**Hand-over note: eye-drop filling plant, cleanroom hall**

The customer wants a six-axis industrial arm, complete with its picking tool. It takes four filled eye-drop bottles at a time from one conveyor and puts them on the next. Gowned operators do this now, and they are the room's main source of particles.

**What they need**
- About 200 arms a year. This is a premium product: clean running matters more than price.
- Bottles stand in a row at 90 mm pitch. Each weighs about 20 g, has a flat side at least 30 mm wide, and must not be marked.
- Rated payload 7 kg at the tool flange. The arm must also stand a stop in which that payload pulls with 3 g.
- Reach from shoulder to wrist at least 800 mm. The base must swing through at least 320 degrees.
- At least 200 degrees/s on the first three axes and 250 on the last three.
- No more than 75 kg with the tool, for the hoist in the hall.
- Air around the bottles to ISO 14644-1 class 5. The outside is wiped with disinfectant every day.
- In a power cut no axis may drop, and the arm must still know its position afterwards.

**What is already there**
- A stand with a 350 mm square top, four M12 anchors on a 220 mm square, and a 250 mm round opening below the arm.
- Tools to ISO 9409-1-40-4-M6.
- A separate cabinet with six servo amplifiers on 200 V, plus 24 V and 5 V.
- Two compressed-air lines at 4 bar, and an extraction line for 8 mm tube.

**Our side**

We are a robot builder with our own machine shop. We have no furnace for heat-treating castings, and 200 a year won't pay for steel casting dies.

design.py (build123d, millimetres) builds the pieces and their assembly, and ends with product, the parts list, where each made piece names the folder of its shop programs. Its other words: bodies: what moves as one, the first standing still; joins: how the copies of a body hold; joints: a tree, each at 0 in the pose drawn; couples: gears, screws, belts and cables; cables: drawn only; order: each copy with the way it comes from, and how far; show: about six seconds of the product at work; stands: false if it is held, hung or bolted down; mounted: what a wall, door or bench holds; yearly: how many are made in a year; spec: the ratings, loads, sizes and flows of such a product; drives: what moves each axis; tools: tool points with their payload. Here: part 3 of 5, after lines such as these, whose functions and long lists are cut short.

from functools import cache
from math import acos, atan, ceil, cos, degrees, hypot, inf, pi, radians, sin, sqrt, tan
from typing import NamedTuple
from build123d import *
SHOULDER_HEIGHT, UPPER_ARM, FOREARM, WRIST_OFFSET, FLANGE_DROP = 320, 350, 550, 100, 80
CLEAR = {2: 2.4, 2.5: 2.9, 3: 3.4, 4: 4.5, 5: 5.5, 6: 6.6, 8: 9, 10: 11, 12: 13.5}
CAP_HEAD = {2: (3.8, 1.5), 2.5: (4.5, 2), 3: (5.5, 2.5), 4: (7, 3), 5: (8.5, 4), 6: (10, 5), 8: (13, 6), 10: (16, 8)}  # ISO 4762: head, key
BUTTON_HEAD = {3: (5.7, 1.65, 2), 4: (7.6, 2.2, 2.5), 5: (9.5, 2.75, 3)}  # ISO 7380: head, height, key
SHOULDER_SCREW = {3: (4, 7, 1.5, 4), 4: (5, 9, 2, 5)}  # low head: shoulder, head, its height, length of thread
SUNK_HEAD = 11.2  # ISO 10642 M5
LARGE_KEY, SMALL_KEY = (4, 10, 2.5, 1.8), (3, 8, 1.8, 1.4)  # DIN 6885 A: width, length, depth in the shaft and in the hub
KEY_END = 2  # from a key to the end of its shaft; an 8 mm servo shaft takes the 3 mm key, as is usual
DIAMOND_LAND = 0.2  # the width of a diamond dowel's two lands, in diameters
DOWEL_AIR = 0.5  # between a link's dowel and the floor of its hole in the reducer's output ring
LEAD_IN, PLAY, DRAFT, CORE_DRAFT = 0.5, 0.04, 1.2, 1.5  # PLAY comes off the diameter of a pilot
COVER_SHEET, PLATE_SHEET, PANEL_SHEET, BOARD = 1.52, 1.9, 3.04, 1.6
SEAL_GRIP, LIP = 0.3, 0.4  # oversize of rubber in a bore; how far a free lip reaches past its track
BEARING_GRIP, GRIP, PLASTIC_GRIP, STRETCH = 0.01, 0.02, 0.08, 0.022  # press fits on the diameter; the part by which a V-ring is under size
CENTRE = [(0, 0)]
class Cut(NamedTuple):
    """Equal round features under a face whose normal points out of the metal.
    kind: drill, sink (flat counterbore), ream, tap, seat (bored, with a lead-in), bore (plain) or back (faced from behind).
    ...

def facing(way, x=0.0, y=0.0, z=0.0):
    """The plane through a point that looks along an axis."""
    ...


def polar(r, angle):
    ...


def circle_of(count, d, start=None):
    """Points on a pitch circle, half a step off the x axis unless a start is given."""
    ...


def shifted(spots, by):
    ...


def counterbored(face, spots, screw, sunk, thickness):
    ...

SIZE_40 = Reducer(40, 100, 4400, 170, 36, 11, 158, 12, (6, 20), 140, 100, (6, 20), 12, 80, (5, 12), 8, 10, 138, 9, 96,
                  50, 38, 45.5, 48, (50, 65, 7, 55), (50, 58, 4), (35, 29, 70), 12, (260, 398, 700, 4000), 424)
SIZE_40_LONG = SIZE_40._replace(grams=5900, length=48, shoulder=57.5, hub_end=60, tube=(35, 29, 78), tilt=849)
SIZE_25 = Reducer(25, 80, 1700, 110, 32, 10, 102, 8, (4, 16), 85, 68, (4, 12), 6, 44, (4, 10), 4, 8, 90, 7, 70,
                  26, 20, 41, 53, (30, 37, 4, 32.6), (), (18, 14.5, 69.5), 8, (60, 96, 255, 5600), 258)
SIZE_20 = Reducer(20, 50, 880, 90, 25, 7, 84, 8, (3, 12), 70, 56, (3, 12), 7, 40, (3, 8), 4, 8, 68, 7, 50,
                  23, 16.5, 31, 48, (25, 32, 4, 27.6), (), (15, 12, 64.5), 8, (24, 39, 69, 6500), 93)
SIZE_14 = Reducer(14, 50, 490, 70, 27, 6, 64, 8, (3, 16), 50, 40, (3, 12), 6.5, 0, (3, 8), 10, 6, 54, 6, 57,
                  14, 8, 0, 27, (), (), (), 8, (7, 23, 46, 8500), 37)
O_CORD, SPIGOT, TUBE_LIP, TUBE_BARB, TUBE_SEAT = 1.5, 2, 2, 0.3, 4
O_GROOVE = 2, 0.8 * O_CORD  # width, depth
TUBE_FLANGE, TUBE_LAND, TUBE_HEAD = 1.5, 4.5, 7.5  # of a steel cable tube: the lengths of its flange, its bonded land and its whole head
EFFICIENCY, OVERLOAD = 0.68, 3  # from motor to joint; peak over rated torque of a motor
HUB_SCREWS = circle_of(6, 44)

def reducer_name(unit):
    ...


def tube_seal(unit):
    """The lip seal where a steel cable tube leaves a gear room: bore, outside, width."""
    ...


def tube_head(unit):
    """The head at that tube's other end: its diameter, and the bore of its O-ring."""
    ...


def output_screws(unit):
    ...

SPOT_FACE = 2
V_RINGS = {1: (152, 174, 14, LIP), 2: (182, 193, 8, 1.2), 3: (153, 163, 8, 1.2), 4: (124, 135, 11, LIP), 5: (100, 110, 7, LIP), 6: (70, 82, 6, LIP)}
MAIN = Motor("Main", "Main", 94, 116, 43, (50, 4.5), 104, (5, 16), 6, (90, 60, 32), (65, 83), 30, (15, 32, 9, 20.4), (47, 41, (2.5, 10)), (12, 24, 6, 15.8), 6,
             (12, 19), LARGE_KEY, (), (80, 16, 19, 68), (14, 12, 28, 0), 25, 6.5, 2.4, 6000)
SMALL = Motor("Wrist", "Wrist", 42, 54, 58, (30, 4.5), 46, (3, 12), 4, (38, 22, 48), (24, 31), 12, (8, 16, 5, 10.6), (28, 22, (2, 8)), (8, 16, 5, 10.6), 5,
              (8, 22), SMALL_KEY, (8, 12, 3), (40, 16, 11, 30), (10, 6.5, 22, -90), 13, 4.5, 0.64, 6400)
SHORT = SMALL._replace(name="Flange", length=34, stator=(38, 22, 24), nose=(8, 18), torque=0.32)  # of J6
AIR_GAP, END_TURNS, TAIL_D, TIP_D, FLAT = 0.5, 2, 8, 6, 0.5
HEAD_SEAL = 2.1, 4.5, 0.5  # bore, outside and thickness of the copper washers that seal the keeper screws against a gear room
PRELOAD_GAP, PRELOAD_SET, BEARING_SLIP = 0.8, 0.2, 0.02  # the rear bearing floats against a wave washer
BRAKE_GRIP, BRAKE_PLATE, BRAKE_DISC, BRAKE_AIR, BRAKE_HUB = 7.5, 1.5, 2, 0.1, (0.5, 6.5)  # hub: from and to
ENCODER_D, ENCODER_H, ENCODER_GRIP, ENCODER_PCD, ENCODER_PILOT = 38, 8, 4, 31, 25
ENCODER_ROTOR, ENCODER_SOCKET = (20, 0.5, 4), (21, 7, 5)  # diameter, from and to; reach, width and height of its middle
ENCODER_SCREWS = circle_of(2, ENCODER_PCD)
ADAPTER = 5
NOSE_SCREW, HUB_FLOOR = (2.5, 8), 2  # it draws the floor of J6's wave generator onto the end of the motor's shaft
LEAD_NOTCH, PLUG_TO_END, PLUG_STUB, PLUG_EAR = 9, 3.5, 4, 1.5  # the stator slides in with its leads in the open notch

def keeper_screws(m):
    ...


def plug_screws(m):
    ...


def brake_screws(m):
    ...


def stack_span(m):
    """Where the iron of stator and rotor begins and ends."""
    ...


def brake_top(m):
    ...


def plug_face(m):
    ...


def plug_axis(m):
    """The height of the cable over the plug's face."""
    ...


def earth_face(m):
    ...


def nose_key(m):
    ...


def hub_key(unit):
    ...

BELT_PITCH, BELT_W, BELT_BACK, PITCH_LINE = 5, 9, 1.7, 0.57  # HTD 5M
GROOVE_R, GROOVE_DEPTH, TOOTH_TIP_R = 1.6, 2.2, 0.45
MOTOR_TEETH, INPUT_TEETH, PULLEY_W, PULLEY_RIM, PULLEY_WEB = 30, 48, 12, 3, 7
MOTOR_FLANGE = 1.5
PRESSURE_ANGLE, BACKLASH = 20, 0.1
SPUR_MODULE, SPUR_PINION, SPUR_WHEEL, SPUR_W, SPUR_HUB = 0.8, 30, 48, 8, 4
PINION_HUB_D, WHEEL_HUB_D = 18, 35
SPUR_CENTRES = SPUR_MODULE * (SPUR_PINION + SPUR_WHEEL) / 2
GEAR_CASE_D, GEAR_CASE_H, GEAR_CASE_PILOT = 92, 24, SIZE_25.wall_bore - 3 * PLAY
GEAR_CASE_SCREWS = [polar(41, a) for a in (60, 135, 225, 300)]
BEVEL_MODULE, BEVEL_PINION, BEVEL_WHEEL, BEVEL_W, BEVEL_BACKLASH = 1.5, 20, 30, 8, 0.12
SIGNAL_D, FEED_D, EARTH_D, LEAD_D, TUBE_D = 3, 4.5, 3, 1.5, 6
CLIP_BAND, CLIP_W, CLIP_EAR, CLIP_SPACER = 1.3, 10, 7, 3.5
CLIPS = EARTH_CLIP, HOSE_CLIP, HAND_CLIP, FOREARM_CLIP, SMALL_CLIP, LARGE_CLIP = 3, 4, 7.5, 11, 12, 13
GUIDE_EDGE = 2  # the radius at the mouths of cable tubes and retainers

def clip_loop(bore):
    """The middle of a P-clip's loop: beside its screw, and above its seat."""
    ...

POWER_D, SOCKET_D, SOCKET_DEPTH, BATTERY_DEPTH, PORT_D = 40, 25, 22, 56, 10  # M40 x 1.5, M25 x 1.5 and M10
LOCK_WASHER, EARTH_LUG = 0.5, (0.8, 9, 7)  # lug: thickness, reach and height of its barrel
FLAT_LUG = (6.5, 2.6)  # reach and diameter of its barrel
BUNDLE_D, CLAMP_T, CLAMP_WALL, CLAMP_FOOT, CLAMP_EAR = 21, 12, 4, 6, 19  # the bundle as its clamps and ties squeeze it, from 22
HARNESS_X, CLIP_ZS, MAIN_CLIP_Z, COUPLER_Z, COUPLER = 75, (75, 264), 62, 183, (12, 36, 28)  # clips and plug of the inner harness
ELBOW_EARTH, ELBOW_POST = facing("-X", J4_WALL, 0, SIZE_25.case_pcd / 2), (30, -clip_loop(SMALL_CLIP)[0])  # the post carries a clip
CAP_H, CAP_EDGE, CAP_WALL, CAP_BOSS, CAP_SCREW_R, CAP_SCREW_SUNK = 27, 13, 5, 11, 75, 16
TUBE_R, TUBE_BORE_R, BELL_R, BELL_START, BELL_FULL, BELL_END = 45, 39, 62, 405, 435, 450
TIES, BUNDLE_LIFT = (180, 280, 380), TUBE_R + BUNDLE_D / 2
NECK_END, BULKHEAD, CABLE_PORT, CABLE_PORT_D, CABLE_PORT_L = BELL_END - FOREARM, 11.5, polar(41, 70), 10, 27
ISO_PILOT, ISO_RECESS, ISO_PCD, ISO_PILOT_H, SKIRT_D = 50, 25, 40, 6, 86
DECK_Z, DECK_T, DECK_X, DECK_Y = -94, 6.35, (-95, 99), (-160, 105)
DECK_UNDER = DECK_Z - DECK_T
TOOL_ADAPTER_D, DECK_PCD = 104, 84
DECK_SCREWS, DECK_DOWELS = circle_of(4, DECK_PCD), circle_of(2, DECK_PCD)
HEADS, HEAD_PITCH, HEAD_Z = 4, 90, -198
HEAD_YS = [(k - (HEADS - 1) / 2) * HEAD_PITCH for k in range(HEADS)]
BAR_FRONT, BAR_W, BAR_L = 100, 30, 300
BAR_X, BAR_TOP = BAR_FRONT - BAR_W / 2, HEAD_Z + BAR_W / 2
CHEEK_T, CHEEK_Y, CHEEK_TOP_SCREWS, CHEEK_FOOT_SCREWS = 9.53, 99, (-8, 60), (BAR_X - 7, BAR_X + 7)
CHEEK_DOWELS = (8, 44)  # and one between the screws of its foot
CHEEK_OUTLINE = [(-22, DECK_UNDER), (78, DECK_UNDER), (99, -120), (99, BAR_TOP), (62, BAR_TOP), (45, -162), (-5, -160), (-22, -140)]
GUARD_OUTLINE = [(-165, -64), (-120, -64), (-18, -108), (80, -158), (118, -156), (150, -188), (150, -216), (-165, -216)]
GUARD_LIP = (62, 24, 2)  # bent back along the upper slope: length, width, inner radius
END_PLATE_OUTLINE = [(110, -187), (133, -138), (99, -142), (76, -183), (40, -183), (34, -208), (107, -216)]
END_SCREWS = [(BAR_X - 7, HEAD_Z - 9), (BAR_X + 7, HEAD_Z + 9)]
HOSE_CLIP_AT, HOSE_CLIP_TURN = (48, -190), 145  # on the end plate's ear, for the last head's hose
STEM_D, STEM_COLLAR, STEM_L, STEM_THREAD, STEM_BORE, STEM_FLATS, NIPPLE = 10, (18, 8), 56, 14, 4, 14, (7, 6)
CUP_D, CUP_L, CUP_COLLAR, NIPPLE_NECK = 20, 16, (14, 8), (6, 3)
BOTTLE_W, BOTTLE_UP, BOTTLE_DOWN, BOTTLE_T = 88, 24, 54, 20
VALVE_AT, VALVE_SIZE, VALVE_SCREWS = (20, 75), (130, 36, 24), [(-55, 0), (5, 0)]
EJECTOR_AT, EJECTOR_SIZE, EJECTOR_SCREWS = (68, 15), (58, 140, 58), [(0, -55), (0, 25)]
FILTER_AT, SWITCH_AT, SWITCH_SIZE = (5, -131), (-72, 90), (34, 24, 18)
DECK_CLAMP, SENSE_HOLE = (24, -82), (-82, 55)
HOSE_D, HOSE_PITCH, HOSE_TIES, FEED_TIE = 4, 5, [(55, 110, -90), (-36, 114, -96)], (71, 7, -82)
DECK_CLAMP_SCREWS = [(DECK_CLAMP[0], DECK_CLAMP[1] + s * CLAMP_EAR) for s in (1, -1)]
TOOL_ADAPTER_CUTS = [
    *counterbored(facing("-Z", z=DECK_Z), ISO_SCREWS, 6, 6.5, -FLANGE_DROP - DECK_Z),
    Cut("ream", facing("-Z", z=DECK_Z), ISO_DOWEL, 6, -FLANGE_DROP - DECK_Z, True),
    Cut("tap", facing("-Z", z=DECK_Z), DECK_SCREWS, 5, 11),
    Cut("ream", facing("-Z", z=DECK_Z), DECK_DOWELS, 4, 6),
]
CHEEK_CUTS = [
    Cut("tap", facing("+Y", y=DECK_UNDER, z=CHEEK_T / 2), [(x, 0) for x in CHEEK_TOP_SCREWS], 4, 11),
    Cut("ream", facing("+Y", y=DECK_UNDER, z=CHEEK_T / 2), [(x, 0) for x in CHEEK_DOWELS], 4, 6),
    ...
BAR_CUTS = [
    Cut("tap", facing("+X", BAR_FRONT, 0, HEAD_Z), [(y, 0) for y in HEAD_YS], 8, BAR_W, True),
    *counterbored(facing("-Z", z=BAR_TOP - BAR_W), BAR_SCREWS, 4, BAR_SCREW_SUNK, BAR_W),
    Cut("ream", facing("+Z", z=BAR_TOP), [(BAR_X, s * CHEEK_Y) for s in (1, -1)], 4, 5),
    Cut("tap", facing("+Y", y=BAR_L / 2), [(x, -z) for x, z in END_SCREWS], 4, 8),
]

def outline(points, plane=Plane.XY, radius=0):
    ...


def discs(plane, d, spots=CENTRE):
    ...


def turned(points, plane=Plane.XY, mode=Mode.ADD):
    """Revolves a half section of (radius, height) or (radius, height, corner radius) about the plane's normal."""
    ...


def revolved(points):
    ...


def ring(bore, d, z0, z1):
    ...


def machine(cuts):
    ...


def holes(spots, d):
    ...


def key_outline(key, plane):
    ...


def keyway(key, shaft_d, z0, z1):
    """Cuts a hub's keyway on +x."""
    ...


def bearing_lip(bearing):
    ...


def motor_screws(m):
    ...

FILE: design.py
ADAPTER_SUNK = 3.1
ADAPTER_CUTS = [*counterbored(facing("-Z"), motor_screws(SMALL), 3, ADAPTER_SUNK, ADAPTER), Cut("drill", facing("-Z"), circle_of(SIZE_14.case_count, SIZE_14.case_pcd), CLEAR[3], ADAPTER, True)]


def chamfered_ring(bore, d, z0, z1, edge=LEAD_IN):
    a, b = bore / 2, d / 2
    return [(a, z0 + edge), (a + edge, z0), (b - edge, z0), (b, z0 + edge), (b, z1 - edge), (b - edge, z1), (a + edge, z1), (a, z1 - edge)]


ADAPTER_SECTION = chamfered_ring(SMALL.pilot[0], SIZE_14.case_d - PLAY, 0, ADAPTER, 0.3)


def make_motor_adapter():
    with BuildPart() as part:
        turned(ADAPTER_SECTION)
        machine(ADAPTER_CUTS)
    return part.part


# ================================================================ belts and gears
def pulley_r(teeth):
    return teeth * BELT_PITCH / (2 * pi) - PITCH_LINE


def belt_grooves(teeth):
    """All that lies round a pulley's teeth, whose tips are rounded for the belt's root fillets."""
    r = pulley_r(teeth)
    with BuildSketch() as wheel:
        Circle(r)
        with PolarLocations(r - GROOVE_DEPTH + GROOVE_R + 1, teeth):
            SlotCenterToCenter(2, 2 * GROOVE_R, mode=Mode.SUBTRACT)
        fillet([v for v in wheel.vertices() if hypot(v.X, v.Y) > r - 0.01], TOOTH_TIP_R)
    with BuildSketch() as sketch:
        Circle(r + 1)
        add(wheel.sketch, mode=Mode.SUBTRACT)
    return sketch.sketch


def motor_pulley_section():
    bore, r, top = (MAIN.nose[0] - GRIP) / 2, pulley_r(MOTOR_TEETH), PULLEY_W + MOTOR_FLANGE
    return [(bore, 0.3), (bore + 0.3, 0), (r - LEAD_IN, 0), (r, LEAD_IN), (r, PULLEY_W), (r + PULLEY_RIM, PULLEY_W), (r + PULLEY_RIM, top), (bore + LEAD_IN, top), (bore, top - LEAD_IN)]

PULLEY_MIDDLE, KEYWAY_TOP = KEY_END + LARGE_KEY[1] / 2, MAIN.nose[0] / 2 + LARGE_KEY[3]
MOTOR_PULLEY_CUTS = [Cut("tap", facing("+X", pulley_r(MOTOR_TEETH) - 1, 0, PULLEY_MIDDLE), CENTRE, 3, pulley_r(MOTOR_TEETH) - 1 - KEYWAY_TOP, True)]


def make_motor_pulley():
    with BuildPart() as part:
        turned(motor_pulley_section())
        extrude(belt_grooves(MOTOR_TEETH), GROOVE_L, mode=Mode.SUBTRACT)
        keyway(LARGE_KEY, MAIN.nose[0], 0, PULLEY_W + MOTOR_FLANGE)
        machine(MOTOR_PULLEY_CUTS)
    return part.part


def input_pulley_section():
    bore, hub, r = SIZE_40.hub_bore / 2, SIZE_40.hub_d / 2, pulley_r(INPUT_TEETH)
    return [(bore, 0), (hub, 0), (hub, LEAD_IN - SPIGOT), (hub + LEAD_IN, -SPIGOT), (r + PULLEY_RIM, -SPIGOT), (r + PULLEY_RIM, 0), (r, 0), (r, PULLEY_W - LEAD_IN), (r - LEAD_IN, PULLEY_W),
            (hub + 5, PULLEY_W), (hub + 5, PULLEY_WEB), (bore, PULLEY_WEB)]


GROOVE_L = PULLEY_W - 0.5
INPUT_PULLEY_CUTS = [Cut("drill", facing("+Z", z=PULLEY_WEB), HUB_SCREWS, CLEAR[3], PULLEY_WEB, True)]


def make_reducer_pulley():
    with BuildPart() as part:
        turned(input_pulley_section())
        extrude(Pos(0, 0, PULLEY_W) * belt_grooves(INPUT_TEETH), -GROOVE_L, mode=Mode.SUBTRACT)
        machine(INPUT_PULLEY_CUTS)
    return part.part


def make_belt(centres):
    """Round the reducer pulley at the origin and the motor pulley on -x, with teeth on its free spans only"""
    big, small = pulley_r(INPUT_TEETH), pulley_r(MOTOR_TEETH)
    touch = 180 - degrees(acos((big - small) / centres))
    with BuildPart() as part:
        with BuildSketch():
            for grow, mode in ((BELT_BACK, Mode.ADD), (0, Mode.SUBTRACT)):
                (x1, y1), (x2, y2) = polar(big + grow, touch), polar(small + grow, touch)
                with BuildLine():
                    ThreePointArc((x1, -y1), (big + grow, 0), (x1, y1))
                    Line((x1, y1), (x2 - centres, y2))
                    ThreePointArc((x2 - centres, y2), (-centres - small - grow, 0), (x2 - centres, -y2))
                    Line((x2 - centres, -y2), (x1, -y1))
                make_face(mode=mode)
            with Locations(*[Rot(0, 0, s * touch) * Pos(big - 0.5, s * k * BELT_PITCH) for s in (1, -1) for k in range(3, round(centres / BELT_PITCH) - 2)]):
                Circle(1.5)
        extrude(amount=BELT_W)
    return part.part


def tooth_flank(module, teeth, thinner):
    """Root, pitch and tip of an involute flank: radius and half the tooth's angle there."""
    r, pressure = module * teeth / 2, radians(PRESSURE_ANGLE)
    involute = lambda a: tan(a) - a
    half = lambda at: degrees((pi * module / 2 - thinner) / (2 * r) + involute(pressure) - involute(acos(min(1, r * cos(pressure) / at))))
    return [(at, half(at)) for at in (r - 1.25 * module, r, r + module)]


def spur_gaps(teeth):
    flank = [(r, 180 / teeth - half) for r, half in tooth_flank(SPUR_MODULE, teeth, BACKLASH / 2)]
    left, right = ([polar(r, s * a) for r, a in flank] for s in (1, -1))
    with BuildSketch() as gap:
        with BuildLine():
            ThreePointArc(*right)
            Polyline(right[-1], (flank[-1][0] + 1, 0), left[-1])
            ThreePointArc(*left[::-1])
            Line(left[0], right[0])
        make_face()
    with BuildSketch() as sketch:
        with PolarLocations(0, teeth):
            add(gap.sketch)
    return sketch.sketch


def spur_section(teeth, bore, hub):
    tip, top = SPUR_MODULE * (teeth + 2) / 2, SPUR_W + SPUR_HUB
    return [(bore / 2, 0.3), (bore / 2 + 0.3, 0), (tip, 0), (tip, SPUR_W), (hub / 2 + LEAD_IN, SPUR_W), (hub / 2, SPUR_W + LEAD_IN), (hub / 2, top - 0.3), (hub / 2 - 0.3, top), (bore / 2 + LEAD_IN, top), (bore / 2, top - LEAD_IN)]


def spur_gear(teeth, shaft_d, hub):
    with BuildPart() as part:
        turned(spur_section(teeth, shaft_d - GRIP, hub))
        extrude(Rot(0, 0, 180 / teeth) * spur_gaps(teeth), SPUR_W, mode=Mode.SUBTRACT)
        keyway(SMALL_KEY, shaft_d, 0, SPUR_W + SPUR_HUB)
    return part.part


ROLL_PINION, ROLL_GEAR = (SPUR_PINION, SMALL.nose[0], PINION_HUB_D), (SPUR_WHEEL, SIZE_25.hub_d, WHEEL_HUB_D)


def make_roll_pinion():
    return spur_gear(*ROLL_PINION)


def make_roll_gear():
    return spur_gear(*ROLL_GEAR)


GEAR_CASE_MOTOR = [(SPUR_CENTRES + x, y) for x, y in motor_screws(SMALL)]
GEAR_CASE_DEEP, GEAR_CASE_PLUG, GEAR_CASE_POST = GEAR_CASE_H - ADAPTER, (-8, 21), (-ELBOW_POST[0], ELBOW_POST[1])
GEAR_CASE_CUTS = [
    Cut("bore", facing("-Z", z=-SPIGOT), CENTRE, 56, GEAR_CASE_DEEP + SPIGOT),
    Cut("bore", facing("-Z", z=-SPIGOT), [(SPUR_CENTRES, 0)], SMALL.pilot[0], GEAR_CASE_H + SPIGOT, True),
    Cut("seat", facing("-Z", z=GEAR_CASE_DEEP), CENTRE, *tube_seal(SIZE_25)[1:]),
    Cut("bore", facing("-Z", z=GEAR_CASE_DEEP), CENTRE, SIZE_25.tube[0] + 1, ADAPTER, True),
    *counterbored(facing("-Z"), GEAR_CASE_MOTOR, 3, GEAR_CASE_DEEP, GEAR_CASE_H),
    Cut("drill", facing("-Z"), GEAR_CASE_SCREWS, CLEAR[4], GEAR_CASE_H, True),
    Cut("tap", facing("+Z", z=GEAR_CASE_H), [GEAR_CASE_PLUG], 5, ADAPTER, True),
    Cut("tap", facing("+Z", z=GEAR_CASE_H), [GEAR_CASE_POST], 4, 10),
]


def gear_case_outline():
    with BuildSketch() as sketch:
        Circle(GEAR_CASE_D / 2)
        with Locations((SPUR_CENTRES, 0)):
            RectangleRounded(SMALL.frame + 2, SMALL.frame + 2, 5)
        offset(amount=9)
        offset(amount=-9)
    return sketch.sketch


def make_gear_case():
    spigot = GEAR_CASE_PILOT / 2
    with BuildPart() as part:
        extrude(gear_case_outline(), GEAR_CASE_H)
        turned([(0, -SPIGOT), (spigot - LEAD_IN, -SPIGOT), (spigot, LEAD_IN - SPIGOT), (spigot, 0), (0, 0)])
        machine(GEAR_CASE_CUTS)
    return part.part


def make_bevel_gear(teeth, mate, shaft_d, hub, phase, floor=0):
    """A ground zerol bevel gear, its apex at the origin and its hub toward +z; the bore may end on a floor."""
    cone, reach = atan(teeth / mate), BEVEL_MODULE * hypot(teeth, mate) / 2
    flank, toe = tooth_flank(BEVEL_MODULE, teeth / cos(cone), BEVEL_BACKLASH), 1 - BEVEL_W / reach
    back = Plane((reach * sin(cone), 0, reach * cos(cone)), x_dir=(cos(cone), 0, -sin(cone)), z_dir=(sin(cone), 0, cos(cone)))
    root_r, root_z = reach * sin(cone) - 1.25 * BEVEL_MODULE * cos(cone), reach * cos(cone) + 1.25 * BEVEL_MODULE * sin(cone)
    with BuildPart() as tooth:
        for size in (1, toe):
            left, right = ([(Vector(polar(r, s * a)) - (flank[1][0], 0)) * size for r, a in flank] for s in (1, -1))
            with BuildSketch(back.offset(reach * (size - 1) + (0.1 if size < 1 else -0.1))):
                with BuildLine():
                    ThreePointArc(*right)
                    Line(right[-1], left[-1])
                    ThreePointArc(*left[::-1])
                    Line(left[0], right[0])
                make_face()
        loft(ruled=True)
    with BuildPart() as part:
        bore, start = (shaft_d - GRIP) / 2, floor or root_z * toe
        inside = [(bore, floor), (bore / 2, floor), (bore / 2, root_z * toe)] if floor else [(bore, start)]
        turned([*inside, (root_r * toe + 0.1, root_z * toe), (root_r + 0.1, root_z), (root_r + 0.1, root_z + 2), (hub[0] / 2, root_z + 2), (hub[0] / 2, hub[1]), (bore + 0.3, hub[1]), (bore, hub[1] - 0.3)])
        with PolarLocations(0, teeth, phase):
            add(tooth.part)
        keyway(SMALL_KEY, shaft_d, floor, hub[1])
    return part.part


def cable_tube_section(unit):
    """Of a dry joint: a lip before the neck of the reducer's output, and a barb behind it."""
    (r, bore), length, barb = (d / 2 for d in unit.tube[:2]), unit.tube[2], TUBE_SEAT + 0.1
    return [(bore, 0, GUIDE_EDGE), (r + TUBE_LIP, 0), (r + TUBE_LIP, TUBE_LIP), (r, TUBE_LIP), (r, barb), (r + TUBE_BARB, barb), (r + TUBE_BARB, barb + 1), (r - 0.1, barb + 4),
            (r - 0.1, length - LEAD_IN), (r - LEAD_IN, length), (bore, length, GUIDE_EDGE)]


def steel_tube_section(unit):
    """Of a gear room: the head carries an O-ring and slides into the reducer's neck up to the flange; the far end is a lip seal's track."""
    (r, bore), length, head = (d / 2 for d in unit.tube[:2]), unit.tube[2], tube_head(unit)[0] / 2
    (wide, deep), groove, end, rim, land = O_GROOVE, TUBE_FLANGE + TUBE_LAND, TUBE_FLANGE + TUBE_HEAD, head - 0.4, head - PLAY / 2
    return [(bore, 0, GUIDE_EDGE), (head + TUBE_LIP, 0), (head + TUBE_LIP, TUBE_FLANGE), (land, TUBE_FLANGE), (land, groove), (head - deep, groove), (head - deep, groove + wide), (rim, groove + wide),
            (rim, end - 0.3), (rim - 0.3, end), (r, end), (r, length - 1), (r - 0.4, length), (bore, length, GUIDE_EDGE / 2)]


def make_base_cable_tube():
    return revolved(cable_tube_section(SIZE_40_LONG))


def make_main_cable_tube():
    return revolved(cable_tube_section(SIZE_40))


def make_roll_cable_tube():
    return revolved(steel_tube_section(SIZE_25))


def make_wrist_cable_tube():
    return revolved(steel_tube_section(SIZE_20))


# ================================================================ tool
def tool_adapter_section():
    r, seat, top = TOOL_ADAPTER_D / 2, ISO_PILOT / 2, ISO_PILOT_H - FLANGE_DROP - 1
    return [(ISO_RECESS / 2, DECK_Z), (r - LEAD_IN, DECK_Z), (r, DECK_Z + LEAD_IN), (r, top - LEAD_IN), (r - LEAD_IN, top), (seat + LEAD_IN, top), (seat, top - LEAD_IN), (seat, -FLANGE_DROP), (ISO_RECESS / 2, -FLANGE_DROP)]


def make_tool_adapter():
    with BuildPart() as part:
        turned(tool_adapter_section())
        machine(TOOL_ADAPTER_CUTS)
    return part.part


CHEEK_SCREWS = [(x, s * CHEEK_Y) for s in (1, -1) for x in CHEEK_TOP_SCREWS]
CHEEK_PINS = [(x, s * CHEEK_Y) for s in (1, -1) for x in CHEEK_DOWELS]
DECK_CUTS = [
    Cut("drill", facing("+Z", z=DECK_T), DECK_SCREWS, CLEAR[5], DECK_T, True),
    Cut("drill", facing("+Z", z=DECK_T), CHEEK_SCREWS + shifted(VALVE_SCREWS, VALVE_AT) + shifted(EJECTOR_SCREWS, EJECTOR_AT) + [SWITCH_AT], CLEAR[4], DECK_T, True),
    Cut("tap", facing("+Z", z=DECK_T), DECK_CLAMP_SCREWS, 4, DECK_T, True),
    Cut("ream", facing("+Z", z=DECK_T), DECK_DOWELS + CHEEK_PINS, 4, DECK_T, True),
]


def deck_blank():
    (x0, x1), (y0, y1) = DECK_X, DECK_Y
    with BuildSketch() as sketch:
        add(outline([(x0, -70), (x0 + 50, y0), (x1, y0), (x1, y1), (x0, y1)], radius=6))
        holes(CENTRE, 56)
        holes([SENSE_HOLE], CABLE_PORT_D)
        with Locations((25, -130)):  # lightening window
            RectangleRounded(90, 30, 10, mode=Mode.SUBTRACT)
    return sketch.sketch


def make_tool_deck():
    with BuildPart() as part:
        extrude(deck_blank(), DECK_T)
        machine(DECK_CUTS)
    return part.part


def cheek_blank():
    with BuildSketch() as sketch:
        add(outline(CHEEK_OUTLINE[::-1]))
        fillet([v for v in sketch.vertices() if BAR_TOP + 1 < v.Y < DECK_UNDER - 1], 20)
    return sketch.sketch


def make_tool_cheek():
    with BuildPart() as part:
        extrude(cheek_blank(), CHEEK_T)
        machine(CHEEK_CUTS)
    return part.part


def make_head_bar():
    with BuildPart() as part:
        with Locations((BAR_X, 0, HEAD_Z)):
            Box(BAR_W, BAR_L, BAR_W)
        machine(BAR_CUTS)
    return part.part


def guard_edge():
    """On the plate's upper slope: x along it, y out of the plate."""
    start, end = map(Vector, GUARD_OUTLINE[1:3])
    return Plane(start + (end - start).normalized() * 3, x_dir=end - start, z_dir=(0, 0, 1))


def guard_blank():
    with BuildSketch() as sketch:
        add(outline(GUARD_OUTLINE[::-1], radius=4))
        holes([(y, HEAD_Z) for y in HEAD_YS], CLEAR[8])
    return sketch.sketch


def make_front_plate():
    (length, wide, bend), edge = GUARD_LIP, guard_edge()
    inner, outer = 2 * bend, 2 * bend + PLATE_SHEET
    with BuildPart() as part:
        extrude(guard_blank(), PLATE_SHEET)
        with BuildSketch(Plane(edge.origin, x_dir=edge.y_dir, z_dir=edge.x_dir)) as lip:
            add(outline([(-1, 0), (inner, 0), (inner, -wide), (outer, -wide), (outer, PLATE_SHEET), (-1, PLATE_SHEET)]))
            fillet(lip.vertices().sort_by_distance((inner, 0, 0))[0], bend)
            fillet(lip.vertices().sort_by_distance((outer, PLATE_SHEET, 0))[0], bend + PLATE_SHEET)
        extrude(amount=length)
    return part.part


END_PLATE_CUTS = [Cut("tap", facing("+Z", z=PANEL_SHEET), [HOSE_CLIP_AT], 4, PANEL_SHEET, True)]


def end_plate_blank():
    with BuildSketch() as sketch:
        add(outline(END_PLATE_OUTLINE, radius=3))
        holes(END_SCREWS, CLEAR[4])
    return sketch.sketch


def make_end_plate():
    with BuildPart() as part:
        extrude(end_plate_blank(), PANEL_SHEET)
        machine(END_PLATE_CUTS)
    return part.part


def stem_section():
    bore, (collar, high), (nipple, long), (neck, barb) = STEM_BORE / 2, STEM_COLLAR, NIPPLE, NIPPLE_NECK
    return [(bore, -STEM_THREAD), (3.2, -STEM_THREAD), (4, 0.8 - STEM_THREAD), (4, 0), (collar / 2, 0), (collar / 2, high - 1), (collar / 2 - 1, high), (STEM_D / 2, high),
            (STEM_D / 2, STEM_L - CUP_COLLAR[1]), (CUP_COLLAR[0] / 2, STEM_L - CUP_COLLAR[1]), (CUP_COLLAR[0] / 2, STEM_L),
            (neck / 2, STEM_L), (neck / 2, STEM_L + barb), (nipple / 2, STEM_L + barb), (nipple / 2, STEM_L + long - LEAD_IN), (nipple / 2 - LEAD_IN, STEM_L + long), (bore, STEM_L + long)]


def make_suction_stem():
    with BuildPart() as part:
        turned(stem_section())
        with PolarLocations(STEM_FLATS / 2, 2):
            Box(5, STEM_COLLAR[0], STEM_COLLAR[1], align=(Align.MIN, Align.CENTER, Align.MIN), mode=Mode.SUBTRACT)
    return part.part


# ================================================================ bought parts
RUN = 0.05  # between the moving parts of a bought unit


def reducer_inside(u):
    """Radii of the spline, the roller track and the outer ring; heights of the output disc, the outer ring and the rollers."""
    spline, outer, start = 1.27 * u.size, (u.case_pcd - CAP_HEAD[u.case_screw[0]][0] - 1) / 2, u.mouth + u.seal + 1
    return spline, round((spline + outer) / 2), outer, u.out_screw[1] - u.out_wall + 2.5, start, (start + u.length - 4) / 2


def input_seats(u):
    """Where the shaft with its front seal, the front bearing and the rear bearing of a hollow unit begin, and where its cover ends."""
    front, rear, seal = reducer_inside(u)[3] - u.bearing[2], u.length - 3, u.lip_seal[2] + 1 if u.lip_seal else 0
    return front - seal, front, rear, rear + u.bearing[2] + max(seal, SPIGOT)


def input_bore(u):
    """The bore beside each input bearing."""
    return u.lip_seal[1] if u.lip_seal else bearing_lip(u.bearing)


def neck_end(u):
    """The end of the neck that stands out of the output face and holds the cable tube."""
    return input_seats(u)[0] - (LEAD_IN + TUBE_SEAT if u.lip_seal else 1 + TUBE_HEAD)


def output_cuts(u):
    d, length = u.out_screw
    return [Cut("tap", facing("-Z"), output_screws(u), d, length - u.out_wall + 1.6, True), Cut("ream", facing("-Z"), [(u.out_pcd / 2, 0)], u.dowel[0], u.dowel[1] / 2, True)]


def make_reducer_output(u):
    """Output ring, circular spline and the inner ring of the cross-roller bearing."""
    spline, track, _, disc, start, rollers = reducer_inside(u)
    r, top, centre = (u.out_d - PLAY) / 2, u.length - 4, [(0, disc), (0, 0)]
    if u.tube:
        ball, seal, front, end = u.bearing[1] / 2, input_bore(u) / 2, input_seats(u)[1], neck_end(u)
        if u.lip_seal:
            bore = (u.tube[0] - PLASTIC_GRIP) / 2
            neck = [(seal, end + TUBE_SEAT), (bore, end + TUBE_SEAT), (bore, end + TUBE_LIP), (bore + TUBE_LIP + 0.3, end + TUBE_LIP), (bore + TUBE_LIP + 0.3, end)]
        else:
            bore = tube_head(u)[0] / 2
            neck = [(seal, end + TUBE_HEAD), (bore, end + TUBE_HEAD), (bore, end + 1), (bore + 0.4, end)]
        centre = [(ball, disc), (ball, front), (seal, front), *neck, (seal + 2.5, end), (seal + 2.5, 0)]
    with BuildPart() as part:
        turned([*centre, (r - LEAD_IN, 0), (r, LEAD_IN), (r, start - 0.5), (track, start - 0.5), (track, rollers - 2.5), (track + 2.5, rollers), (track, rollers + 2.5), (track, top), (spline, top), (spline, disc)])
        machine(output_cuts(u))
    return part.part


def make_reducer_case(u):
    """Mounting flange, hat-shaped flexspline, input cover and the outer ring of the cross-roller bearing. J6's has no cover, and slides off its wave generator."""
    spline, track, outer, disc, start, rollers = reducer_inside(u)
    track, r, hat, groove = track + RUN, (u.case_d - PLAY) / 2, u.length - 3, u.o_ring + O_CORD
    centre = [(spline, u.length), (spline - 1, u.length - 1)]
    if u.tube:
        ball, seal, end = u.bearing[1] / 2, input_bore(u) / 2, input_seats(u)[3]
        centre = [(ball + 3.5, u.length), (ball + 3.5, end), (seal, end), (seal, hat + u.bearing[2]), (ball, hat + u.bearing[2]), (ball, hat), (spline - 1, hat)]
    with BuildPart() as part:
        turned([(track, start), (outer, start), (outer, u.length - u.flange), (r, u.length - u.flange), (r, u.length - LEAD_IN), (r - LEAD_IN, u.length), *centre,
                (spline - 1, disc + 1), (spline - RUN, disc + 1), (spline - RUN, hat), (track, hat), (track, rollers + 2.5), (track + 2.5, rollers), (track, rollers - 2.5)])
        turned(ring(groove - 2.2, groove + 2.2, u.length - O_GROOVE[1], u.length), mode=Mode.SUBTRACT)
        machine([Cut("drill", facing("+Z", z=u.length), circle_of(u.case_count, u.case_pcd), CLEAR[u.case_screw[0]], u.flange, True)])
    return part.part


def hub_cuts(u):
    return [Cut("tap", facing("+Z", z=u.hub_end), HUB_SCREWS, 3, 11, True)] * (u.hub_d == SIZE_40.hub_d)


def d_bore(d, z0, z1):
    """A bore with a flat, for a motor's tail."""
    with BuildSketch(Plane.XY.offset(z0)) as sketch:
        Circle((d + 0.02) / 2)
        split(bisect_by=Plane.YZ.offset(d / 2 - FLAT + 0.01), keep=Keep.BOTTOM)
    extrude(sketch.sketch, z1 - z0, mode=Mode.SUBTRACT)


def make_wave_generator(u):
    """The cam on its hollow shaft or, in J6, on a hub that the motor's shaft carries."""
    spline, _, _, disc, _, _ = reducer_inside(u)
    bore, cam, hub, hat = u.hub_bore / 2, spline - 1 - RUN, (u.hub_d - PLAY * bool(hub_cuts(u))) / 2, u.length - 3
    if u.tube:
        shaft, collar, front = u.bearing[0] / 2, u.bearing[3] / 2 - 0.3, input_seats(u)[0]
        before = [(bore, front), (shaft, front), (shaft, disc), (collar, disc), (collar, disc + 1)]
        behind = [(collar, disc + 8), (collar, hat), (shaft, hat), (shaft, u.shoulder), (hub, u.shoulder)]
    else:
        bore, hole, floor = bore + BEARING_SLIP / 2, CLEAR[NOSE_SCREW[0]] / 2, u.length + ADAPTER - SHORT.nose[1]
        before, behind = [(bore, floor), (hole, floor), (hole, floor - HUB_FLOOR), (bore, floor - HUB_FLOOR), (bore, disc + 1)], [(hub, disc + 8)]
    with BuildPart() as part:
        turned([*before, (cam, disc + 1), (cam, disc + 8), *behind, (hub, u.hub_end - LEAD_IN), (hub - LEAD_IN, u.hub_end), (bore, u.hub_end)])
        machine(hub_cuts(u))
        if not u.tube:
            keyway(SMALL_KEY, u.hub_bore, floor, u.hub_end)
        elif not hub_cuts(u):
            extrude(key_outline(SMALL_KEY, hub_key(u)), SMALL_KEY[0], mode=Mode.SUBTRACT)
    return part.part


def make_lip_seal(size):
    """A small shaft seal with its back on z = 0."""
    a, b, width = size[0] / 2 - LIP / 2, (size[1] + SEAL_GRIP) / 2, size[2]
    return revolved([(a + LEAD_IN, 0), (b, 0), (b, width - LEAD_IN), (b - 0.3, width), (a + LEAD_IN, width), (a, width - LEAD_IN), (a, width - 1.5)])


def make_oil_seal(u):
    a, b = u.out_d / 2 - LIP, (u.case_d + SEAL_GRIP) / 2
    return revolved([(a + 1, 0), (b, 0), (b, u.seal - LEAD_IN), (b - LEAD_IN, u.seal), (b - 2, u.seal), (b - 2, 2), (a + 3, 2), (a + 3, u.seal - 1), (a + 1, u.seal - 1), (a, u.seal - 2), (a, u.seal - 3)])


def make_v_ring(joint):
    """Its back on z = 0 and its lip toward +z. A narrow ring is stretched less."""
    seat, d, width, lip = V_RINGS[joint]
    a, b = round((seat - min(seat * STRETCH, 0.3 * width)) / 2, 1), d / 2
    return revolved([(a, 0.5), (a + 0.5, 0), (b, 0), (b, 0.55 * width), (a + 2.5, 0.6 * width), (b, width + lip - 0.6), (b, width + lip), (b - 1, width + lip), (a, 0.65 * width)])


def make_o_ring(bore):
    with BuildPart() as part:
        Torus((bore + O_CORD) / 2, O_CORD / 2)
    return part.part


def make_stator(m):
    """The slotted stack, with a ring of end turns on each face."""
    (d, bore, _), (z0, z1), (inner, outer) = m.stator, stack_span(m), m.coil
    with BuildPart() as part:
        with BuildSketch(Plane.XY.offset(z0)):
            Circle((d - PLAY) / 2)
            holes(CENTRE, bore)
            with PolarLocations(bore / 2, 12):
                Rectangle(inner - bore - 1, 1.5, mode=Mode.SUBTRACT)
        extrude(amount=z1 - z0)
        turned(ring(inner, outer, z0 - END_TURNS, z1 + END_TURNS))
    return part.part


def make_rotor(m):
    return revolved(chamfered_ring(m.rotor_bore + PLAY, m.stator[1] - 2 * AIR_GAP, *stack_span(m)))


def make_bearing_outer(size):
    _, d, width, inner = size
    r, mid = inner / 2 + 0.02, width / 2
    return revolved([(r, 0), (d / 2 - 0.3, 0), (d / 2, 0.3), (d / 2, width - 0.3), (d / 2 - 0.3, width), (r, width), (r, mid + 0.6), (r + 0.6, mid), (r, mid - 0.6)])


def make_bearing_inner(size):
    bore, _, width, inner = size
    r, mid = inner / 2, width / 2
    return revolved([(bore / 2, 0.3), (bore / 2 + 0.3, 0), (r, 0), (r, mid - 0.6), (r + 0.6, mid), (r, mid + 0.6), (r, width), (bore / 2 + 0.3, width), (bore / 2, width - 0.3)])


def make_wave_washer(m):
    return revolved(ring(bearing_lip(m.rear) - 1, m.rear[1] - 0.3, 0, PRELOAD_GAP + PRELOAD_SET))


def brake_cuts(m):
    top = facing("+Z", z=m.brake[1])
    return [Cut("seat", top, CENTRE, ENCODER_PILOT, SPIGOT), *counterbored(top, brake_screws(m), 3, m.brake[1] - BRAKE_GRIP, m.brake[1]), Cut("tap", top, circle_of(4, ENCODER_PCD, 0), 2.5, 6, True)]


def brake_room(m):
    """The radii of the room for the hub and of the room for the disc."""
    return 0.6 * m.brake[2] + LEAD_IN, hypot(*brake_screws(m)[0]) - 2.5


def make_brake(m):
    (hub, disc), r, high, armature = brake_room(m), (m.brake[0] - PLAY) / 2, m.brake[1], BRAKE_PLATE + BRAKE_DISC + 2 * BRAKE_AIR
    with BuildPart() as part:
        turned([(hub, 0), (r, 0), (r, high), (hub, high), (hub, armature), (disc, armature), (disc, BRAKE_PLATE), (hub, BRAKE_PLATE)])
        machine(brake_cuts(m))
    return part.part


def make_brake_disc(m):
    """Lined on both faces; it slides on the square of its hub."""
    with BuildPart() as part:
        with BuildSketch(Plane.XY.offset(BRAKE_PLATE + BRAKE_AIR)):
            Circle(brake_room(m)[1] - LEAD_IN)
            Rectangle(m.brake[2] + RUN, m.brake[2] + RUN, mode=Mode.SUBTRACT)
        extrude(amount=BRAKE_DISC)
    return part.part


def make_brake_hub(m):
    with BuildPart() as part:
        with BuildSketch(Plane.XY.offset(BRAKE_HUB[0])):
            Rectangle(m.brake[2], m.brake[2])
            Circle(brake_room(m)[0] - LEAD_IN, mode=Mode.INTERSECT)
        extrude(amount=BRAKE_HUB[1] - BRAKE_HUB[0])
        d_bore(TAIL_D, *BRAKE_HUB)
    return part.part


def make_encoder():
    """The closed scanning head, with a pilot that centres it in the brake and its latched socket toward +x."""
    (d, _, high), (reach, wide, middle), pilot, low = ENCODER_ROTOR, ENCODER_SOCKET, (ENCODER_PILOT - PLAY) / 2, LEAD_IN - SPIGOT
    with BuildPart() as part:
        turned([(d / 2 + 1, low), (pilot, low), (pilot, 0), (ENCODER_D / 2, 0), (ENCODER_D / 2, ENCODER_H, 1), (0, ENCODER_H), (0, high + 1), (d / 2 + 1, high + 1)])
        with Locations((reach, 0, middle)):
            Box(wide, wide, SIGNAL_D + 1, align=(Align.MAX, Align.CENTER, Align.CENTER))
        machine(counterbored(facing("+Z", z=ENCODER_H), ENCODER_SCREWS, 2.5, ENCODER_H - ENCODER_GRIP, ENCODER_H))
    return part.part


def make_encoder_rotor():
    with BuildPart() as part:
        turned(ring(0, *ENCODER_ROTOR))
        d_bore(TIP_D, *ENCODER_ROTOR[1:])
    return part.part


def make_motor_plug(m):
    """Keyed socket with its latched angle plug."""
    width, high, span, out = m.plug
    with BuildPart() as part:
        Box(width, width, high, align=(Align.CENTER, Align.CENTER, Align.MIN))
        chamfer(part.edges().filter_by(Axis.Z), 1)
        extrude(discs(Plane((0, 0, plug_axis(m)), z_dir=polar(1, out)), m.cable + 1.5), width / 2 + PLUG_STUB)
        with BuildSketch() as ears:
            SlotCenterToCenter(span, 5)
            holes(plug_screws(m), CLEAR[2])
        extrude(ears.sketch, PLUG_EAR)
    return part.part


def clip_ear(reach):
    with BuildSketch() as sketch:
        Circle(CLIP_W / 2)
        Rectangle(reach, CLIP_W, align=(Align.MIN, Align.CENTER))
        holes(CENTRE, CLEAR[4])
    return sketch.sketch


def make_p_clip(bore):
    reach, high = clip_loop(bore)
    loop = facing("+Y", reach, 0, high)
    with BuildPart() as part:
        extrude(clip_ear(reach), 2 * CLIP_BAND)
        extrude(discs(loop, 2 * high), CLIP_W / 2, both=True)
        extrude(discs(loop, bore), CLIP_W, both=True, mode=Mode.SUBTRACT)
    return part.part


def make_harness_connector():
    reach, high = clip_loop(SMALL_CLIP)
    with BuildPart() as part:
        with Locations((reach, 0, high)):
            Box(*COUPLER)
        chamfer(part.edges().filter_by(Axis.Y), 1)
        extrude(clip_ear(reach), 2 * CLIP_BAND)
    return part.part


def make_grommet():
    bore, r = (SMALL.cable + SIGNAL_D) / 2, (CABLE_PORT_D + SEAL_GRIP) / 2
    return revolved([(bore, -BULKHEAD), (r - LEAD_IN, -BULKHEAD), (r, 1 - BULKHEAD), (r, 0), (r + LEAD_IN, 0), (r + LEAD_IN, 1.5), (bore, 1.5)])


def make_key(key):
    with BuildPart() as part:
        extrude(key_outline(key, Plane.XY), key[0])
    return part.part


def hexagon(z, flats):
    with BuildSketch(Plane.XY.offset(z)) as sketch:
        RegularPolygon(flats / 2, 6, major_radius=False)
    return sketch.sketch


def shank(d, length):
    tip = min(0.12 * d, 0.6)
    return [(0, -length), (d / 2 - tip, -length), (d / 2, tip - length), (d / 2, 0)]


def make_cap_screw(d, length):
    head, key = CAP_HEAD[d]
    with BuildPart() as part:
        turned([*shank(d, length), (head / 2, 0), (head / 2, 0.9 * d), (0.45 * head, d), (0, d)])
        extrude(hexagon(d, key), -0.55 * d, mode=Mode.SUBTRACT)
    return part.part


def make_button_screw(d, length):
    head, high, key = BUTTON_HEAD[d]
    with BuildPart() as part:
        turned([*shank(d, length), (head / 2, 0), (head / 2, 0.15 * high), (0.45 * head, 0.4 * high), (0.35 * head, 0.75 * high), (0.22 * head, high), (0, high)])
        extrude(hexagon(high, key), -0.6 * high, mode=Mode.SUBTRACT)
    return part.part


def make_countersunk_screw(d, length):
    with BuildPart() as part:
        turned([*shank(d, length)[:-1], (d / 2, (d - SUNK_HEAD) / 2), (SUNK_HEAD / 2, 0), (0, 0)])
        extrude(hexagon(0, BUTTON_HEAD[d][2]), -2.2, mode=Mode.SUBTRACT)
    return part.part


def make_shoulder_screw(d, grip):
    shoulder, head, high, length = SHOULDER_SCREW[d]
    with BuildPart() as part:
        turned([*shank(d, grip + length)[:-1], (d / 2, -grip), (shoulder / 2, -grip), (shoulder / 2, 0), (head / 2, 0), (head / 2, high, high / 2), (0, high)])
        extrude(hexagon(high, BUTTON_HEAD[d][2]), -high, mode=Mode.SUBTRACT)
    return part.part


def make_set_screw(d, length):
    with BuildPart() as part:
        turned([*shank(d, length), (0, 0)])
        extrude(hexagon(0, d / 2), -0.4 * length, mode=Mode.SUBTRACT)
    return part.part


def make_pin(d, length, edge=0.4):
    return revolved([(0, 0), (d / 2 - edge, 0), (d / 2, edge), (d / 2, length - edge), (d / 2 - edge, length), (0, length)])

def make_diamond_pin(d, length):
    """It clocks a piece that a pilot or a round dowel locates. Its head is relieved toward that, along x, and takes up the scatter of their distance."""
    side = [(DIAMOND_LAND * d / 2, -d / 2), (d / 3, 0), (DIAMOND_LAND * d / 2, d / 2)]
    with BuildPart() as part:
        add(make_pin(d - PLAY, length))
        extrude(outline(side + [(-x, -y) for x, y in side]), length, mode=Mode.INTERSECT)
        add(make_pin(d + GRIP, length / 2))
    return part.part


def make_bulkhead(d, depth, high, pins=0):
    """A panel part with a flange on z = 0 and its thread toward -z: a keyed socket, or the battery holder."""
    r = d / 2
    with BuildPart() as part:
        turned([(0, -depth), (r - 1, -depth), (r - 1, -12), (r, -11), (r, 0), (r + 2.5, 0), (r + 2.5, 3), (r + 0.5, 3), (r + 0.5, high - 1), (r - 0.5, high), (0, high)])
        with BuildSketch(Plane.XY.offset(high)):
            if pins:
                Circle(r - 1.5)
                holes([(0, r - 1.5)], 2.5)
                holes(circle_of(pins // 2, 0.66 * d) + circle_of(pins // 3, 0.44 * d) + circle_of(pins // 6, 0.22 * d) + CENTRE * (pins % 2), 1.6)
            else:
                Rectangle(d - 6, 2)
        extrude(amount=-8 if pins else -2, mode=Mode.SUBTRACT)
    return part.part


def make_ring_nut(d):
    with BuildPart() as part:
        turned(ring(d, d + 6, 0, 5))
        with PolarLocations(d / 2 + 3, 4, 45):
            Box(2.4, 3, 10, mode=Mode.SUBTRACT)
    return part.part


def make_earth_lug():
    thick, reach, high = EARTH_LUG
    with BuildPart() as part:
        with BuildSketch():
            Circle(4)
            Rectangle(reach, 3.6, align=(Align.MAX, Align.CENTER))
            holes(CENTRE, 4.3)
        extrude(amount=thick)
        extrude(discs(Plane.XY, 4, [(-reach, 0)]), high)
    return part.part


def make_flat_lug():
    reach, barrel = FLAT_LUG
    with BuildPart() as part:
        with BuildSketch():
            Circle(3)
            Rectangle(reach, 2, align=(Align.MIN, Align.CENTER))
            holes(CENTRE, 3.2)
        extrude(amount=EARTH_LUG[0])
        extrude(discs(facing("-X", reach, 0, barrel / 2), barrel - 0.2), 3)
    return part.part


def make_nut(d, flats, high):
    with BuildPart() as part:
        extrude(hexagon(0, flats), high)
        Hole(d / 2)
    return part.part


def make_fitting(d, length, flats, body, high, bore):
    """A screw-in air part: thread toward -z, body, hexagon."""
    with BuildPart() as part:
        turned([*shank(d, length), (body / 2, 0), (body / 2, high - 6), (flats / 2 - 1, high - 5), (flats / 2 - 1, high + 3), (0, high + 3)])
        extrude(hexagon(high - 6, flats), 6)
        Hole(bore / 2)
    return part.part


def make_inlet_filter():
    with BuildPart() as part:
        turned([*shank(PORT_D, CAP_BOSS - SPOT_FACE), (9, 0), (9, SPOT_FACE), (0, SPOT_FACE)])
        extrude(hexagon(SPOT_FACE, 5), -5, mode=Mode.SUBTRACT)
        Hole(2)
    return part.part


def block_cuts(screws):
    return [Cut("tap", facing("-Z"), screws, 4, 9, True)]


def make_air_block(size, screws, stations):
    """A manifold of valves or ejectors on z = 0."""
    with BuildPart() as part:
        Box(*size, align=(Align.CENTER, Align.CENTER, Align.MIN))
        chamfer(part.edges().filter_by_position(Axis.Z, 1, size[2]), 2)
        if stations > 1:
            long = max(size[:2])
            with Locations(Pos(0, 0, size[2]) * Rot(0, 0, 90 * (size[1] > size[0]))):
                with GridLocations(long / (stations + 1), 0, stations + 1, 1):
                    Box(1, long, size[2], mode=Mode.SUBTRACT)
        machine(block_cuts(screws))
    return part.part


def make_suction_cup():
    bore, neck, barb, r = (NIPPLE[0] - SEAL_GRIP) / 2, (NIPPLE_NECK[0] - SEAL_GRIP) / 2, NIPPLE_NECK[1], CUP_D / 2
    return revolved([(neck, 0), (6, 0), (6, 7), (r - 1, 9), (6, 11), (r, CUP_L - 1), (r, CUP_L), (r - 2, CUP_L), (bore, 11), (bore, barb), (neck, barb)])


def make_bottle():
    with BuildPart() as part:
        extrude(outline([(0, -BOTTLE_DOWN), (BOTTLE_W / 2, BOTTLE_UP), (-BOTTLE_W / 2, BOTTLE_UP)], radius=10), BOTTLE_T)
        fillet(part.edges().filter_by(Plane.XY), 6)
    return part.part


def make_cable_tie():
    """Two ties joined end to end, round the forearm at the origin and the bundle on +y."""
    small, centres = BUNDLE_D / 2, BUNDLE_LIFT
    touch = 90 - degrees(acos((TUBE_R - small) / centres))
    with BuildPart() as part:
        with BuildSketch():
            with Locations(*[Rot(0, 0, angle) * Pos(TUBE_R + 3, along) for angle, along in ((-42, 0), (touch, 30))]):
                RectangleRounded(6, 8, 1)
            for grow, mode in ((1.2, Mode.ADD), (0, Mode.SUBTRACT)):
                (x1, y1), (x2, y2) = polar(TUBE_R + grow, touch), polar(small + grow, touch)
                with BuildLine():
                    ThreePointArc((-x1, y1), (0, -TUBE_R - grow), (x1, y1))
                    Line((x1, y1), (x2, centres + y2))
                    ThreePointArc((x2, centres + y2), (0, centres + small + grow), (-x2, centres + y2))
                    Line((-x2, centres + y2), (-x1, y1))
                make_face(mode=mode)
        extrude(amount=4.8)
    return part.part


def make_bundle_tie():
    with BuildPart() as part:
        with BuildSketch():
            Circle(BUNDLE_D / 2 + 1.2)
            with Locations((BUNDLE_D / 2 + 2.5, 0)):
                RectangleRounded(5, 6, 1)
            holes(CENTRE, BUNDLE_D)
        extrude(amount=1.8, both=True)
    return part.part


def make_hose_tie():
    """Round three hoses that lie one above the other."""
    with BuildPart() as part:
        with BuildSketch():
            SlotCenterToCenter(2 * HOSE_PITCH, HOSE_D + 2, rotation=90)
            with Locations((0, HOSE_PITCH + HOSE_D)):
                Rectangle(4, 4)
            SlotCenterToCenter(2 * HOSE_PITCH, HOSE_D, rotation=90, mode=Mode.SUBTRACT)
        extrude(amount=1.8, both=True)
    return part.part


# ================================================================ assembly
# Every screw and fitting but the earth screws is set with a sealing thread locker, every dowel with retaining compound.
# Every dowel is pressed into its bare piece on the bench, over an anvil, so that no reducer's bearing takes the force.
# The bare faces of base and lid, arm and cover, both ends of the forearm, both gear rooms and the motors of J4 to J6 take anaerobic flange sealant.
# The gear rooms of J4 and J5 are packed a third full with the food-grade grease of their reducers, NLGI 2.
PLACES, BODIES, JOINS, ORDER = {}, {"base": []}, [], []
JOINTS, COUPLES, DRIVES, ENCODERS = [], [], [], {}
FLIP = Rot(180, 0, 0)


def point(at, *p):
    return (at * Pos(*p)).position if p else at.position


def way(at, *v):
    return point(at, *(v or (0, 0, 1))) - at.position


def listed(v):
    return [round(a, 5) for a in v]


def headings(points):
    """The direction of a smooth curve at each of its points."""
    legs = [(b - a).normalized() / (b - a).length for a, b in zip(points, points[1:])]
    return [(a + b).normalized() for a, b in zip(legs[:1] + legs, legs + legs[-1:])]


def on(link, plane, z=0):
    return link * plane.location * Pos(0, 0, z)


def copy(piece, body, at):
    PLACES.setdefault(piece, []).append(at)
    name = f"{piece}-{len(PLACES[piece])}"
    BODIES.setdefault(body, []).append(name)
    return name


def step(steps, names, come, travel):
    steps.append({"put": names, "from": listed(come), "travel": travel} if steps else {"put": names})


def put(steps, piece, body, at, side=1, travel=120, **joins):
    """Places one copy, which comes from one side along its own z, and joins it."""
    name = copy(piece, body, at)
    step(steps, [name], way(at) * side if isinstance(side, int) else side, travel)
    JOINS.extend([name, other, how] for how, other in joins.items())
    return name


def put_all(steps, piece, body, at, spots, side=1, travel=120):
    names = [copy(piece, body, at * Pos(x, y)) for x, y in spots]
    step(steps, names, way(at) * side, travel)
    return names


def put_through(steps, piece, body, at, spots, lift, opening):
    """Screws that a gripper sets through a cover's opening; the driver comes straight, through that or an access hole."""
    for x, y in spots:
        seat = at * Pos(x, y)
        stops = [seat.position, point(seat, 0, 0, lift), point(opening, 0, 0, -lift), point(opening, 0, 0, 120)]
        steps.append({"put": [copy(piece, body, seat)], "path": [listed(b - a) for a, b in zip(stops, stops[1:])]})


def put_group(steps, name, group, come, travel=200):
    steps.append({"group": name, "steps": group})
    step(steps, ["@" + name], come, travel)


def screw(size):
    return f"Screw M{size[0]}x{size[1]}"


def shoulder_screw(d, grip):
    return f"Shoulder screw M{d}x{grip:g}"


def hinge(name, carrier, moves, at, axis, limit=0, now=0):
    JOINTS.append({"name": name, "type": "hinge", "on": carrier, "moves": moves, "at": listed(at.position), "axis": listed(axis), **({"range": [-limit - now, limit - now]} if limit else {})})


def bearing(steps, size, carrier, rotor, at):
    number = {MAIN.front: 6002, MAIN.rear: 6901, SMALL.front: 688}[size]
    rings = [copy(f"Bearing {number} outer ring", carrier, at), copy(f"Bearing {number} inner ring", rotor, at)]
    step(steps, rings, way(at), 100)
    return rings


LINK_BOND, MOTOR_BOND = ("Earth lock washer", "Earth lug", "Screw M4x8"), ("Motor earth washer", "Motor earth lug")


def bond(steps, body, at, pieces=LINK_BOND, travel=120):
    """An earth lug on a screw of its own, over a serrated washer on a bare seat."""
    for piece, z in zip(pieces, (0, LOCK_WASHER, LOCK_WASHER + EARTH_LUG[0])):
        put(steps, piece, body, at * Pos(0, 0, z), travel=travel)
    return at


def clip(steps, piece, body, at, length=8):
    put(steps, piece, body, at, travel=90)
    put(steps, screw((4, length)), body, at * Pos(0, 0, 2 * CLIP_BAND), travel=90)
    return at


def clock(steps, body, at, spot, held_by, size="4x10", depth=6, toward=(0, 0)):
    """A diamond dowel, relieved toward the pilot or round dowel that locates the piece."""
    put(steps, f"Diamond dowel {size}", body, on(at, Plane((*spot, -depth), x_dir=Vector(spot) - Vector(toward), z_dir=(0, 0, 1))), press=held_by)


def pin(steps, body, at, spots, held_by, size="4x10", depth=6):
    """A round dowel; the second of a pair is a diamond one."""
    put(steps, f"Dowel {size}", body, at * Pos(*spots[0], -depth), press=held_by)
    for spot in spots[1:]:
        clock(steps, body, at, spot, held_by, size, depth, spots[0])


def output_dowel(steps, u, body, output_at, link):
    """It clocks a link on its reducer. A cupped punch that stops on the link's face sets its height, and its head slips into the output ring."""
    clock(steps, body, output_at, (u.out_pcd / 2, 0), link, "{}x{}".format(*u.dowel), u.dowel[1] / 2 + DOWEL_AIR)


def build_motor(joint, m, carrier, at):
    """One servo cartridge with its tail still bare. Gives its steps, its shaft, and its stator and rotor.
    The tail stands on the press's anvil while a pulley or pinion goes on, so that the bearings take none of the force."""
    steps, turning, body = [], [], f"{joint} rotor"
    up = lambda z: at * Pos(0, 0, z)
    housing = put(steps, f"{m.name} motor housing", carrier, at)
    front = bearing(steps, m.front, carrier, body, up(m.wall - m.front[2]))
    put(steps, f"{m.family} bearing keeper", carrier, up(m.wall))
    heads = up(m.keeper[2][0] - m.pilot[1]) * FLIP
    if m.seal:
        put_all(steps, "Head sealing washer", carrier, heads * Pos(0, 0, -HEAD_SEAL[2]), keeper_screws(m))
    put_all(steps, screw(m.keeper[2]), carrier, heads, keeper_screws(m))
    stator = put(steps, f"{m.name} stator", carrier, at, glue=housing)
    shaft = put(turning, f"{m.name} motor shaft", body, at)
    rotor = put(turning, f"{m.name} rotor", body, at, glue=shaft)
    put_group(steps, f"{joint} shaft", turning, way(at))
    rear = bearing(steps, m.rear, carrier, body, up(m.length - SPIGOT))
    JOINS.extend([a, b, "press"] for a, b in zip(front + rear[1:], (housing, shaft, shaft)))
    put(steps, f"{m.family} wave washer", carrier, up(m.length - SPIGOT + m.rear[2]))
    put(steps, f"{m.family} end shield", carrier, up(m.length))
    put_all(steps, screw(m.screw), carrier, up(m.length + m.shield + SPIGOT), motor_screws(m))
    if m.seal:
        put(steps, "Shaft seal 8", carrier, up(m.seal[2] - m.pilot[1]) * FLIP, press=housing)
    put(steps, f"Key {m.key[0]}", body, on(at, nose_key(m)), press=shaft)
    hinge(body, carrier, body, at, way(at))
    return steps, shaft, [stator, rotor]


def close_motor(steps, joint, m, carrier, at, shaft, encoder_turn):
    """Brake, encoder, plug and earth lug, once the shaft's nose has its wheel."""
    body, back, top = f"{joint} rotor", at * Pos(0, 0, m.length + m.shield), at * Pos(0, 0, brake_top(m))
    brake = [copy(f"{m.family} brake", carrier, back), copy(f"{m.family} brake disc", body, back), copy(f"{m.family} brake hub", body, back)]
    step(steps, brake, way(at), 60)
    JOINS.append([brake[2], shaft, "glue"])
    put_all(steps, "Screw M3x12", carrier, back * Pos(0, 0, BRAKE_GRIP), brake_screws(m))
    put(steps, "Encoder rotor", body, top, travel=60, glue=shaft)
    ENCODERS[joint] = head = top * Rot(0, 0, encoder_turn)
    put(steps, "Encoder", carrier, head, travel=60)
    put_all(steps, "Screw M2.5x8", carrier, head * Pos(0, 0, ENCODER_GRIP), ENCODER_SCREWS)
    put(steps, f"{m.family} motor plug", carrier, on(at, plug_face(m)))
    put_all(steps, "Screw M2x5", carrier, on(at, plug_face(m), PLUG_EAR), plug_screws(m))
    bond(steps, carrier, on(at, earth_face(m)), (*MOTOR_BOND, "Button screw M3x6"))


def build_reducer(joint, u, carrier, driven, at, output_at, hub_turn=0):
    """A reducer with its O-ring. Gives its steps, its case, its output ring and, if it is hollow, its wave generator."""
    steps, body, name = [], f"{joint} input", reducer_name(u)
    unit = [copy(f"{name} flexspline case", carrier, at), copy(f"{name} output ring", driven, output_at)]
    if u.tube:
        unit.append(copy(f"{name} wave generator", body, at * Rot(0, 0, hub_turn)))
        start, front, rear, end = (at * Pos(0, 0, z) for z in input_seats(u))
        for holder, ball, seal in ((driven, front, start), (carrier, rear, end * FLIP)):
            unit += [copy(f"{name} input bearing outer ring", holder, ball), copy(f"{name} input bearing inner ring", body, ball)]
            if u.lip_seal:
                unit.append(copy(f"{name} input seal", holder, seal))
        hinge(body, carrier, body, at, way(at))
    step(steps, unit, None, 0)
    put(steps, f"O-ring {u.o_ring}", carrier, at * Pos(0, 0, u.length - O_GROOVE[1] / 2))
    if u.tube and not hub_cuts(u):
        put(steps, f"Key {SMALL_KEY[0]}", body, on(at * Rot(0, 0, hub_turn), hub_key(u)), press=unit[2])
    return steps, *unit[:3]


def fit_steel_tube(steps, piece, u, driven, output_at, output):
    """It follows the gear, which is pressed onto the hollow shaft against an anvil that reaches through the empty neck.
    Its land is a slip fit, degreased, primed and bonded with an oil-proof anaerobic retaining compound for 180 C; the O-ring keeps the grease off it."""
    group, at = [], output_at * Pos(0, 0, neck_end(u) - TUBE_FLANGE)
    put(group, piece, driven, at, glue=output)
    put(group, f"O-ring {tube_head(u)[1]}", driven, at * Pos(0, 0, TUBE_FLANGE + TUBE_LAND + O_GROOVE[0] / 2))
    put_group(steps, piece.lower(), group, -way(at))


def seat_reducer(steps, joint, u, carrier, housing, at, group):
    put_group(steps, f"{joint} reducer", group, -way(at))
    put_all(steps, screw(u.case_screw), carrier, at * Pos(0, 0, u.length - u.flange) * FLIP, circle_of(u.case_count, u.case_pcd))
    put(steps, f"Oil seal {u.out_d}", carrier, at * Pos(0, 0, u.mouth), -1, press=housing)


def drive(joint, u, sign, generator, turning, motor, m, first_stage, drag=0, most=inf):
    """What the motor gives through its gearing, as far as the reducer and the next joint's bearing bear it; the amplifier holds it to that.
    The rated torque holds up to the motor's rated speed, and the controller sets the acceleration by pose and load within the peak."""
    (rated, peak, _, rpm), torque = u.limits, (m.torque * first_stage - drag) * u.ratio * EFFICIENCY
    rated, peak, speed = int(min(torque, rated)), int(min(OVERLOAD * torque, peak, most)), round(6 * min(m.rpm / first_stage, rpm) / u.ratio)
    COUPLES.append({"follows": f"{joint} input" if u.tube else f"{joint} rotor", "drive": joint, "ratio": sign * u.ratio, "between": [generator, turning], "unit": True})
    DRIVES.append({"joint": joint, "by": motor, "rated": rated, "peak": peak, "speed": speed, "brake": True})
